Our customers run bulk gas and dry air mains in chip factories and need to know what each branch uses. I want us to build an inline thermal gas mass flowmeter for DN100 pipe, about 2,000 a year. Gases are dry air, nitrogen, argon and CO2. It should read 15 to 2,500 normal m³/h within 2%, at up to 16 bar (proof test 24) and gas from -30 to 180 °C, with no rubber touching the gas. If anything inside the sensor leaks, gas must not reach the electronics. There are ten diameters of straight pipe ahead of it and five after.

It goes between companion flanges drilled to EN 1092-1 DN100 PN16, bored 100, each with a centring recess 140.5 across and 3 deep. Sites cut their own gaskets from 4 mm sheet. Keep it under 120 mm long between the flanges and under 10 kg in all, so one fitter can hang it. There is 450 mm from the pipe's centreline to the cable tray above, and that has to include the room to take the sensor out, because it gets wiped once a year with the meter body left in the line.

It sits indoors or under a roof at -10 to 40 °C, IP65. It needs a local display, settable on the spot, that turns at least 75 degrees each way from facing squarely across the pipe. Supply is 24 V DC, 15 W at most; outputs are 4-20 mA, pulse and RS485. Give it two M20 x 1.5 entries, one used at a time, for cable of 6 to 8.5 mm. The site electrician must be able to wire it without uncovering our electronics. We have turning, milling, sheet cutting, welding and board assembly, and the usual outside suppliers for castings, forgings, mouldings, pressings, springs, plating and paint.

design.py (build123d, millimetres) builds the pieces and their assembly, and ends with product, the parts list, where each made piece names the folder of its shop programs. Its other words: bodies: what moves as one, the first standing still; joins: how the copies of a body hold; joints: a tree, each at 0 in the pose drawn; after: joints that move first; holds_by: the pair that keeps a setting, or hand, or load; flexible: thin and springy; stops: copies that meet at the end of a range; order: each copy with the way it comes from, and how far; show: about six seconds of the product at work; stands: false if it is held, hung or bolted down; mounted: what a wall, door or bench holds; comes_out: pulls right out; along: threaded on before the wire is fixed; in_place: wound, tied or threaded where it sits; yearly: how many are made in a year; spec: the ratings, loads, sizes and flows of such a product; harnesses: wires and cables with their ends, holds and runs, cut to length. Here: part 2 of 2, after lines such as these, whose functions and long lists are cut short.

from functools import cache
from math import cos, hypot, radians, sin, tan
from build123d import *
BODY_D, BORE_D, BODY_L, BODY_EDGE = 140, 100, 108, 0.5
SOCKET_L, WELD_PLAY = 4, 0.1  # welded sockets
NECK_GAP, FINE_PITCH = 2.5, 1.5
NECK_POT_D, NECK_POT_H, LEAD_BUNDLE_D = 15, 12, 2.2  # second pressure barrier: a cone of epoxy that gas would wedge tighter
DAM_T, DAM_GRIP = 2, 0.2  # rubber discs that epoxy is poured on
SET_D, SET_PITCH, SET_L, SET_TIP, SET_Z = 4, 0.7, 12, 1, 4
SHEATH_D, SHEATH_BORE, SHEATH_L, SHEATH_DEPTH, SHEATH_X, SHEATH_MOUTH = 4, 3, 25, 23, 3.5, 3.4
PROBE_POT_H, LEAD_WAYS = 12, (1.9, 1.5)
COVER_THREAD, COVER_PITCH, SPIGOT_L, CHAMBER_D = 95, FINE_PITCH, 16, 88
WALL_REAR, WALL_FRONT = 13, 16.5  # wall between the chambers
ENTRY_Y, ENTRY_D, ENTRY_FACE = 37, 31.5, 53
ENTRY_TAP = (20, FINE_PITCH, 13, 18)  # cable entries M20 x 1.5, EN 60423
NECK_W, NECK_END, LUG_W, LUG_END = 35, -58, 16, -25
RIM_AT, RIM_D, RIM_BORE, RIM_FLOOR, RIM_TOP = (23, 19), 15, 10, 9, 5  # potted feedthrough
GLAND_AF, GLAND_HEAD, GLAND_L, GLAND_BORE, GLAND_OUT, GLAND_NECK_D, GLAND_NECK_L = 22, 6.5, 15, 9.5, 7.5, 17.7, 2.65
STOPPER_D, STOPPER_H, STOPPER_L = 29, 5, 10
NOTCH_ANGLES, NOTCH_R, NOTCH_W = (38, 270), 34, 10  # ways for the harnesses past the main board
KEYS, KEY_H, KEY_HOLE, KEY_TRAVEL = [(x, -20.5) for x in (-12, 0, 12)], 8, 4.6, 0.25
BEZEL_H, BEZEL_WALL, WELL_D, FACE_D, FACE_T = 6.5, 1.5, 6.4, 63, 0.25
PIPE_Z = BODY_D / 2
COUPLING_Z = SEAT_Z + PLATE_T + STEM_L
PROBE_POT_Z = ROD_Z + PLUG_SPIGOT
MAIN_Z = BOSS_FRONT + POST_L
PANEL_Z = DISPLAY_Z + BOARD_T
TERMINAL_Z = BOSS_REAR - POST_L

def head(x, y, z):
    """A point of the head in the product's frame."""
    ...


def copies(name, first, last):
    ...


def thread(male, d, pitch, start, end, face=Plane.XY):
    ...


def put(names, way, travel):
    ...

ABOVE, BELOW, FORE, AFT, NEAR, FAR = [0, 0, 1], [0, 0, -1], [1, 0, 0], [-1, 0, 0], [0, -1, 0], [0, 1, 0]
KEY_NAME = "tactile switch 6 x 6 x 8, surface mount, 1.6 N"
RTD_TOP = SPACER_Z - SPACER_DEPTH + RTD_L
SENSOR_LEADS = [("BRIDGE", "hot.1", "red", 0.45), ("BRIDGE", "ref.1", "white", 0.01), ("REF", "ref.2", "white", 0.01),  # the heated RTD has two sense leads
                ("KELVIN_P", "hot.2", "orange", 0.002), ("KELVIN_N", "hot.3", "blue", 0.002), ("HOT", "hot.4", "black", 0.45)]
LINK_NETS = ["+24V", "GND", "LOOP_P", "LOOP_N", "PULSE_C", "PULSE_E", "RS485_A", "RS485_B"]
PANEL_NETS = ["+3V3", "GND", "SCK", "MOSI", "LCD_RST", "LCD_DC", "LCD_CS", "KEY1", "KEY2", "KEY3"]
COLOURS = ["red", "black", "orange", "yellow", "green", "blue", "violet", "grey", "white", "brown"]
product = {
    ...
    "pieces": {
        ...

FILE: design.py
        "Stopping plug": {"bought": "stopping plug M20 x 1.5, hexagon socket 10, nickel-plated brass", "material": "brass", "finish": "nickel", "grams": 45,
                          "threads": [thread(True, *ENTRY_TAP[:2], 0, -STOPPER_L)]},
        "Heated RTD": {"bought": "wire-wound ceramic RTD Pt20, 1.5 x 10, 3.5 W when cemented in, with PTFE leads", "material": "alumina", "finish": "white ceramic", "grams": 0.1},
        "Reference RTD": {"bought": "wire-wound ceramic RTD Pt1000, 1.5 x 10, with PTFE leads", "material": "alumina", "finish": "white ceramic", "grams": 0.1},
        "LCD": {"bought": "graphic LCD module 128 x 64, four lines, SPI, LED backlight, 3.3 V 0.1 W, 40 x 32", "material": "glass", "finish": "#1b1c2e plastic", "grams": 10},
        "Key switch": {"bought": KEY_NAME, "material": "pa6", "finish": "black plastic", "grams": 0.25},
        "Key button": {"bought": KEY_NAME, "material": "pom", "finish": "black plastic", "grams": 0.06},
    },
    "bodies": {
        "meter": ["Body-1"],
        "head": [*(f"{name}-1" for name in ("Housing", "Nameplate", "Gland bush", "Stopping plug", "Plug seal", "Wall dam", "Wall potting", "Earth washer", "Earth lock washer",
                                           "Earth screw", "Terminal board", "Main board", "Display board", "LCD", "Bezel", "Faceplate")),
                 *copies("Drive pin", 1, 4), *copies("Standoff", 1, 9), *copies("Board screw", 1, 3), *copies("Bezel screw", 1, 3),
                 *copies("Key switch", 1, 3), *copies("Cover seal", 1, 2), "Spring pin-2"],
        "neck lock": ["Neck set screw-1"],
        "display cover": ["Display cover-1", "Window-1", "Window seal-1", "Retaining ring-1"],
        "rear cover": ["Rear cover-1"],
        "gland": ["Gland screw-1", "Gland washer-1"],  # the washer follows the screw without turning
        **{f"key {i}": [f"Key button-{i}"] for i in (1, 2, 3)},
    },
    "joins": [
        # Plate and coupling by TIG without filler; the probe by laser, which spares the leads. A fixture takes the plate's dowel hole, and
        # a blade through the guard's windows and between the sheaths, so that all lie true to the flow
        *[[a, b, "weld"] for a, b in (("Stem-1", "Stem plate-1"), ("Coupling-1", "Stem-1"), ("Probe rod-1", "Stem-1"), ("Sensor plug-1", "Probe rod-1"),
                                      ("Guard-1", "Sensor plug-1"), ("Sheath-1", "Sensor plug-1"), ("Sheath-2", "Sensor plug-1"))],
        *[[a, b, "glue"] for a, b in (("Heat spacer-1", "Sheath-1"), ("Heat spacer-2", "Sheath-2"), ("Heated RTD-1", "Heat spacer-1"), ("Reference RTD-1", "Heat spacer-2"),
                                      ("Probe potting-1", "Probe rod-1"), ("Neck potting-1", "Coupling-1"), ("Wall potting-1", "Housing-1"),
                                      ("Faceplate-1", "Bezel-1"), ("Nameplate-1", "Housing-1"))],
        *[[part, "Display board-1", "solder"] for part in ("LCD-1", *copies("Key switch", 1, 3))],
        *[[part, "Housing-1", "press"] for part in (*copies("Drive pin", 1, 4), "Spring pin-2", "Wall dam-1")],
        ["Spring pin-1", "Body-1", "press"], ["Neck dam-1", "Stem-1", "press"],
        # Standoffs and their screws also take a locking varnish against the pipe's shaking
    ],
    "joints": [
        # The pin in its slot ends the swivel, and keeps the head on while the screw is slack
        {"name": "head", "type": "hinge", "on": "meter", "moves": "head", "at": head(0, NECK_END, 0), "axis": ABOVE,
         "range": [-90, 90], "after": {"neck lock": 360}, "holds_by": ["Neck set screw-1", "Coupling-1"]},
        {"name": "neck lock", "type": "screw", "on": "head", "moves": "neck lock", "at": head(LUG_END, NECK_END + SET_Z, 0), "axis": NEAR, "pitch": SET_PITCH,
         "range": [0, 360 * 21], "comes_out": True},
        *[{"name": name, "type": "screw", "on": "head", "moves": name, "at": head(0, 0, 0), "axis": way, "pitch": COVER_PITCH,
           "range": [0, 360 * SPIGOT_L / COVER_PITCH], "comes_out": True, "holds_by": [seal, cover]}
          for name, way, seal, cover in (("display cover", FORE, "Cover seal-1", "Display cover-1"), ("rear cover", AFT, "Cover seal-2", "Rear cover-1"))],
        # Tightening ends where the bush grips the cable, 6 to 8.5 across
        {"name": "gland", "type": "screw", "on": "head", "moves": "gland", "at": head(-ENTRY_FACE, ENTRY_Y, 0), "axis": NEAR, "pitch": FINE_PITCH,
         "range": [-360, 360 * (GLAND_L - GLAND_OUT) / FINE_PITCH], "comes_out": True},
        *[{"name": f"key {i}", "type": "slide", "on": "head", "moves": f"key {i}", "at": head(x, y, PANEL_Z + BEZEL_H), "axis": AFT, "range": [0, KEY_TRAVEL]}
          for i, (x, y) in enumerate(KEYS, 1)],
    ],
    "stops": [*[{"joint": "head", "at": end, "between": ["Spring pin-2", "Coupling-1"]} for end in (-90, 90)],
              {"joint": "neck lock", "at": 0, "between": ["Neck set screw-1", "Coupling-1"]},
              {"joint": "display cover", "at": 0, "between": ["Display cover-1", "Housing-1"]},
              {"joint": "rear cover", "at": 0, "between": ["Rear cover-1", "Housing-1"]}],
    "harnesses": [  # the fitter leads the site's cable through the gland to J1 of the terminal board
        {"name": "Sensor leads", "after": "Main board-1",  # they go in with the RTDs, before the potting, and are only plugged in here
         "ends": {"hot": {"on": "Heated RTD-1", "by": "lead", "at": [-SHEATH_X, 0, RTD_TOP], "out": ABOVE,
                          "pins": {str(i): [at.position.X - SHEATH_X, at.position.Y, RTD_TOP] for i, at in enumerate(GridLocations(0.7, 0.7, 2, 2), 1)}},
                  "ref": {"on": "Reference RTD-1", "by": "lead", "at": [SHEATH_X, 0, RTD_TOP], "out": ABOVE, "row": FAR, "pitch": 0.8},
                  "main": {"board": "Main board-1", "ref": "J2", "fitted_in_place": True}},
         "holds": {"p1": {"by": "Probe potting-1", "at": [-SHEATH_X, 0, PROBE_POT_Z + PROBE_POT_H / 2], "along": ABOVE},
                   "p2": {"by": "Probe potting-1", "at": [SHEATH_X, 0, PROBE_POT_Z + PROBE_POT_H / 2], "along": ABOVE},
                   "fork": {"at": [0, 0, PROBE_POT_Z + PROBE_POT_H + 12], "along": ABOVE},
                   "neck": {"by": "Neck potting-1", "at": [0, 0, COUPLING_Z + SOCKET_L + NECK_POT_H / 2], "along": ABOVE}},  # solid cores in etched PTFE let no gas along
         "runs": [["hot", 20, "p1", 19, "fork"], ["ref", 20, "p2", 19, "fork"],
                  {"via": ["fork", 131, "neck", 125, head(0, -42, 0), head(0, -33, 12), head(0, -NOTCH_R, MAIN_Z), head(0, -28, MAIN_Z + 22), "main"], "cover": "twisted"}],
         "wires": [[net, end, f"main.{pin}", f"AWG30 PTFE {colour}", amps] for pin, (net, end, colour, amps) in enumerate(SENSOR_LEADS, 1)]},
        {"name": "Terminal link", "after": "Wall dam-1",
         "ends": {"field": {"board": "Terminal board-1", "ref": "J2", "after": "Terminal board-1"},
                  "main": {"board": "Main board-1", "ref": "J1", "after": "Main board-1", "fitted_in_place": True}},
         "holds": {"wall": {"by": "Wall potting-1", "at": head(*RIM_AT, (RIM_TOP + WALL_REAR - DAM_T) / 2), "along": FORE}},  # the PTFE is etched, so that the epoxy bonds
         "runs": [["field", 85, head(24, -2, TERMINAL_Z - 21), head(*RIM_AT, TERMINAL_Z), "wall", 95, head(27, 21, MAIN_Z), head(25, 14, MAIN_Z + 24), "main"]],
         "wires": [[net, f"field.{pin}", f"main.{pin}", f"AWG26 PTFE {colour}", 0.4 if pin < 3 else 0.05] for pin, (net, colour) in enumerate(zip(LINK_NETS, COLOURS), 1)]},
        {"name": "Display link", "after": "Standoff-9",
         "ends": {"main": {"board": "Main board-1", "ref": "J3"}, "panel": {"board": "Display board-1", "ref": "J1"}},
         "runs": [["main", 80, head(-18, 18, MAIN_Z + 17), "panel"]],
         "wires": [[net, f"main.{pin}", f"panel.{pin}", f"AWG28 {colour}", 0.05] for pin, (net, colour) in enumerate(zip(PANEL_NETS, COLOURS), 1)]},
    ],
    "order": [
        {"group": "heated sensor", "steps": [{"put": ["Heat spacer-1"]}, put("Heated RTD-1", ABOVE, 15)]},
        {"group": "reference sensor", "steps": [{"put": ["Heat spacer-2"]}, put("Reference RTD-1", ABOVE, 15)]},
        {"group": "probe", "steps": [  # the sensors are cemented in and tested while the plug lies open
            {"put": ["Sensor plug-1"]}, put(copies("Sheath", 1, 2), BELOW, 15), put("@heated sensor", ABOVE, 35), put("@reference sensor", ABOVE, 35),
            put("Guard-1", BELOW, 30), put("Probe rod-1", ABOVE, 10), {"put": ["Probe potting-1"], "in_place": "poured"}]},
        {"group": "stem", "steps": [
            {"put": ["Stem plate-1"]}, put("Stem-1", ABOVE, 15), put("Coupling-1", ABOVE, 10), put("@probe", BELOW, 10),
            put("Neck dam-1", ABOVE, 40), {"put": ["Neck potting-1"], "in_place": "poured"}]},
        {"group": "potted housing", "steps": [{"put": ["Housing-1"]}, put("Wall dam-1", AFT, 55), {"put": ["Wall potting-1"], "in_place": "poured"}]},
        {"group": "display", "steps": [
            {"put": ["Display board-1"]}, *[put([f"Key switch-{i}", f"Key button-{i}"], FORE, 10) for i in (1, 2, 3)], put("LCD-1", FORE, 10)]},
        {"group": "pane", "steps": [{"put": ["Window-1"]}, put("Window seal-1", FORE, 15)]},
        {"group": "glazed cover", "steps": [{"put": ["Display cover-1"]}, put("@pane", AFT, 100), put("Retaining ring-1", AFT, 100)]},
        {"put": ["Body-1"]}, put("Spring pin-1", ABOVE, 15), put("Stem seal-1", ABOVE, 15), put("@stem", ABOVE, 110),
        put(copies("Spring washer", 1, 4), ABOVE, 15), put(copies("Plate screw", 1, 4), ABOVE, 25),
        put("Neck seal-1", ABOVE, 10), put("@potted housing", ABOVE, 25), put("Spring pin-2", FAR, 15), put("Neck set screw-1", NEAR, 20),
        put("Earth washer-1", AFT, 50), put("Earth lock washer-1", AFT, 50), put("Earth screw-1", AFT, 55),
        put(copies("Standoff", 1, 3), AFT, 55), put("Terminal board-1", AFT, 25), put(copies("Board screw", 1, 3), AFT, 25),
        put(copies("Standoff", 4, 6), FORE, 25), put("Main board-1", FORE, 15),
        put(copies("Standoff", 7, 9), FORE, 15), put("@display", FORE, 15), put("Bezel-1", FORE, 15),
        put(copies("Bezel screw", 1, 3), FORE, 20), put("Faceplate-1", FORE, 10),
        put("Cover seal-1", FORE, 80), put("Cover seal-2", AFT, 25), put("@glazed cover", FORE, 80), put("Rear cover-1", AFT, 25),
        put("Gland bush-1", NEAR, 25), put("Gland washer-1", NEAR, 15), put("Gland screw-1", NEAR, 15),
        put("Plug seal-1", FAR, 10), put("Stopping plug-1", FAR, 15),
        put("Nameplate-1", ABOVE, 10), put(copies("Drive pin", 1, 4), ABOVE, 10),
    ],
    "show": [
        {"move": {"neck lock": 360}, "seconds": 0.3}, {"move": {"head": -90}, "seconds": 0.8}, {"move": {"head": 0}, "seconds": 0.8}, {"move": {"neck lock": 0}, "seconds": 0.3},
        {"move": {"rear cover": 2880, "gland": 1080}, "seconds": 0.7}, {"move": {"rear cover": 0, "gland": 0}, "seconds": 0.7},
        {"light": True, "seconds": 0.8}, {"move": {"display cover": 2880}, "seconds": 0.7},
        {"move": {"key 3": KEY_TRAVEL}, "seconds": 0.3}, {"move": {"key 3": 0}, "seconds": 0.3}, {"move": {"display cover": 0}, "seconds": 0.7},
    ],
    "stands": False,
    "mounted": ["Body-1"],
    "spec": {
        "size": [182, 125, 365], "grams": 8000, "volts": 24, "watts": 10, "ip": 65, "bar": 16, "range_c": [-40, 220], "celsius": [-20, 45], "ambient": 45,
        "wetted": ["Body-1", "Stem plate-1", "Stem-1", "Stem seal-1", "Probe rod-1", "Sensor plug-1", "Guard-1", "Sheath-1", "Sheath-2"],
        "meets": ["dry air", "N2", "Ar", "CO2"],
        "mates": [*[["Body-1", "wafer face 140 for a recessed DN100 PN16 companion flange", [0, side * BODY_L / 2, PIPE_Z], [0, side, 0]] for side in (-1, 1)],
                  *[["Housing-1", "M20x1.5", head(side * ENTRY_FACE, ENTRY_Y, 0), [0, side, 0]] for side in (-1, 1)]],
        "loads": [{"in": "Body-1", "bar": 16}],
        "flows": [{"of": "nitrogen", "bar": 16, "in": [0, 5 - BODY_L / 2, PIPE_Z], "out": [0, BODY_L / 2 - 5, PIPE_Z]}],
    },
}
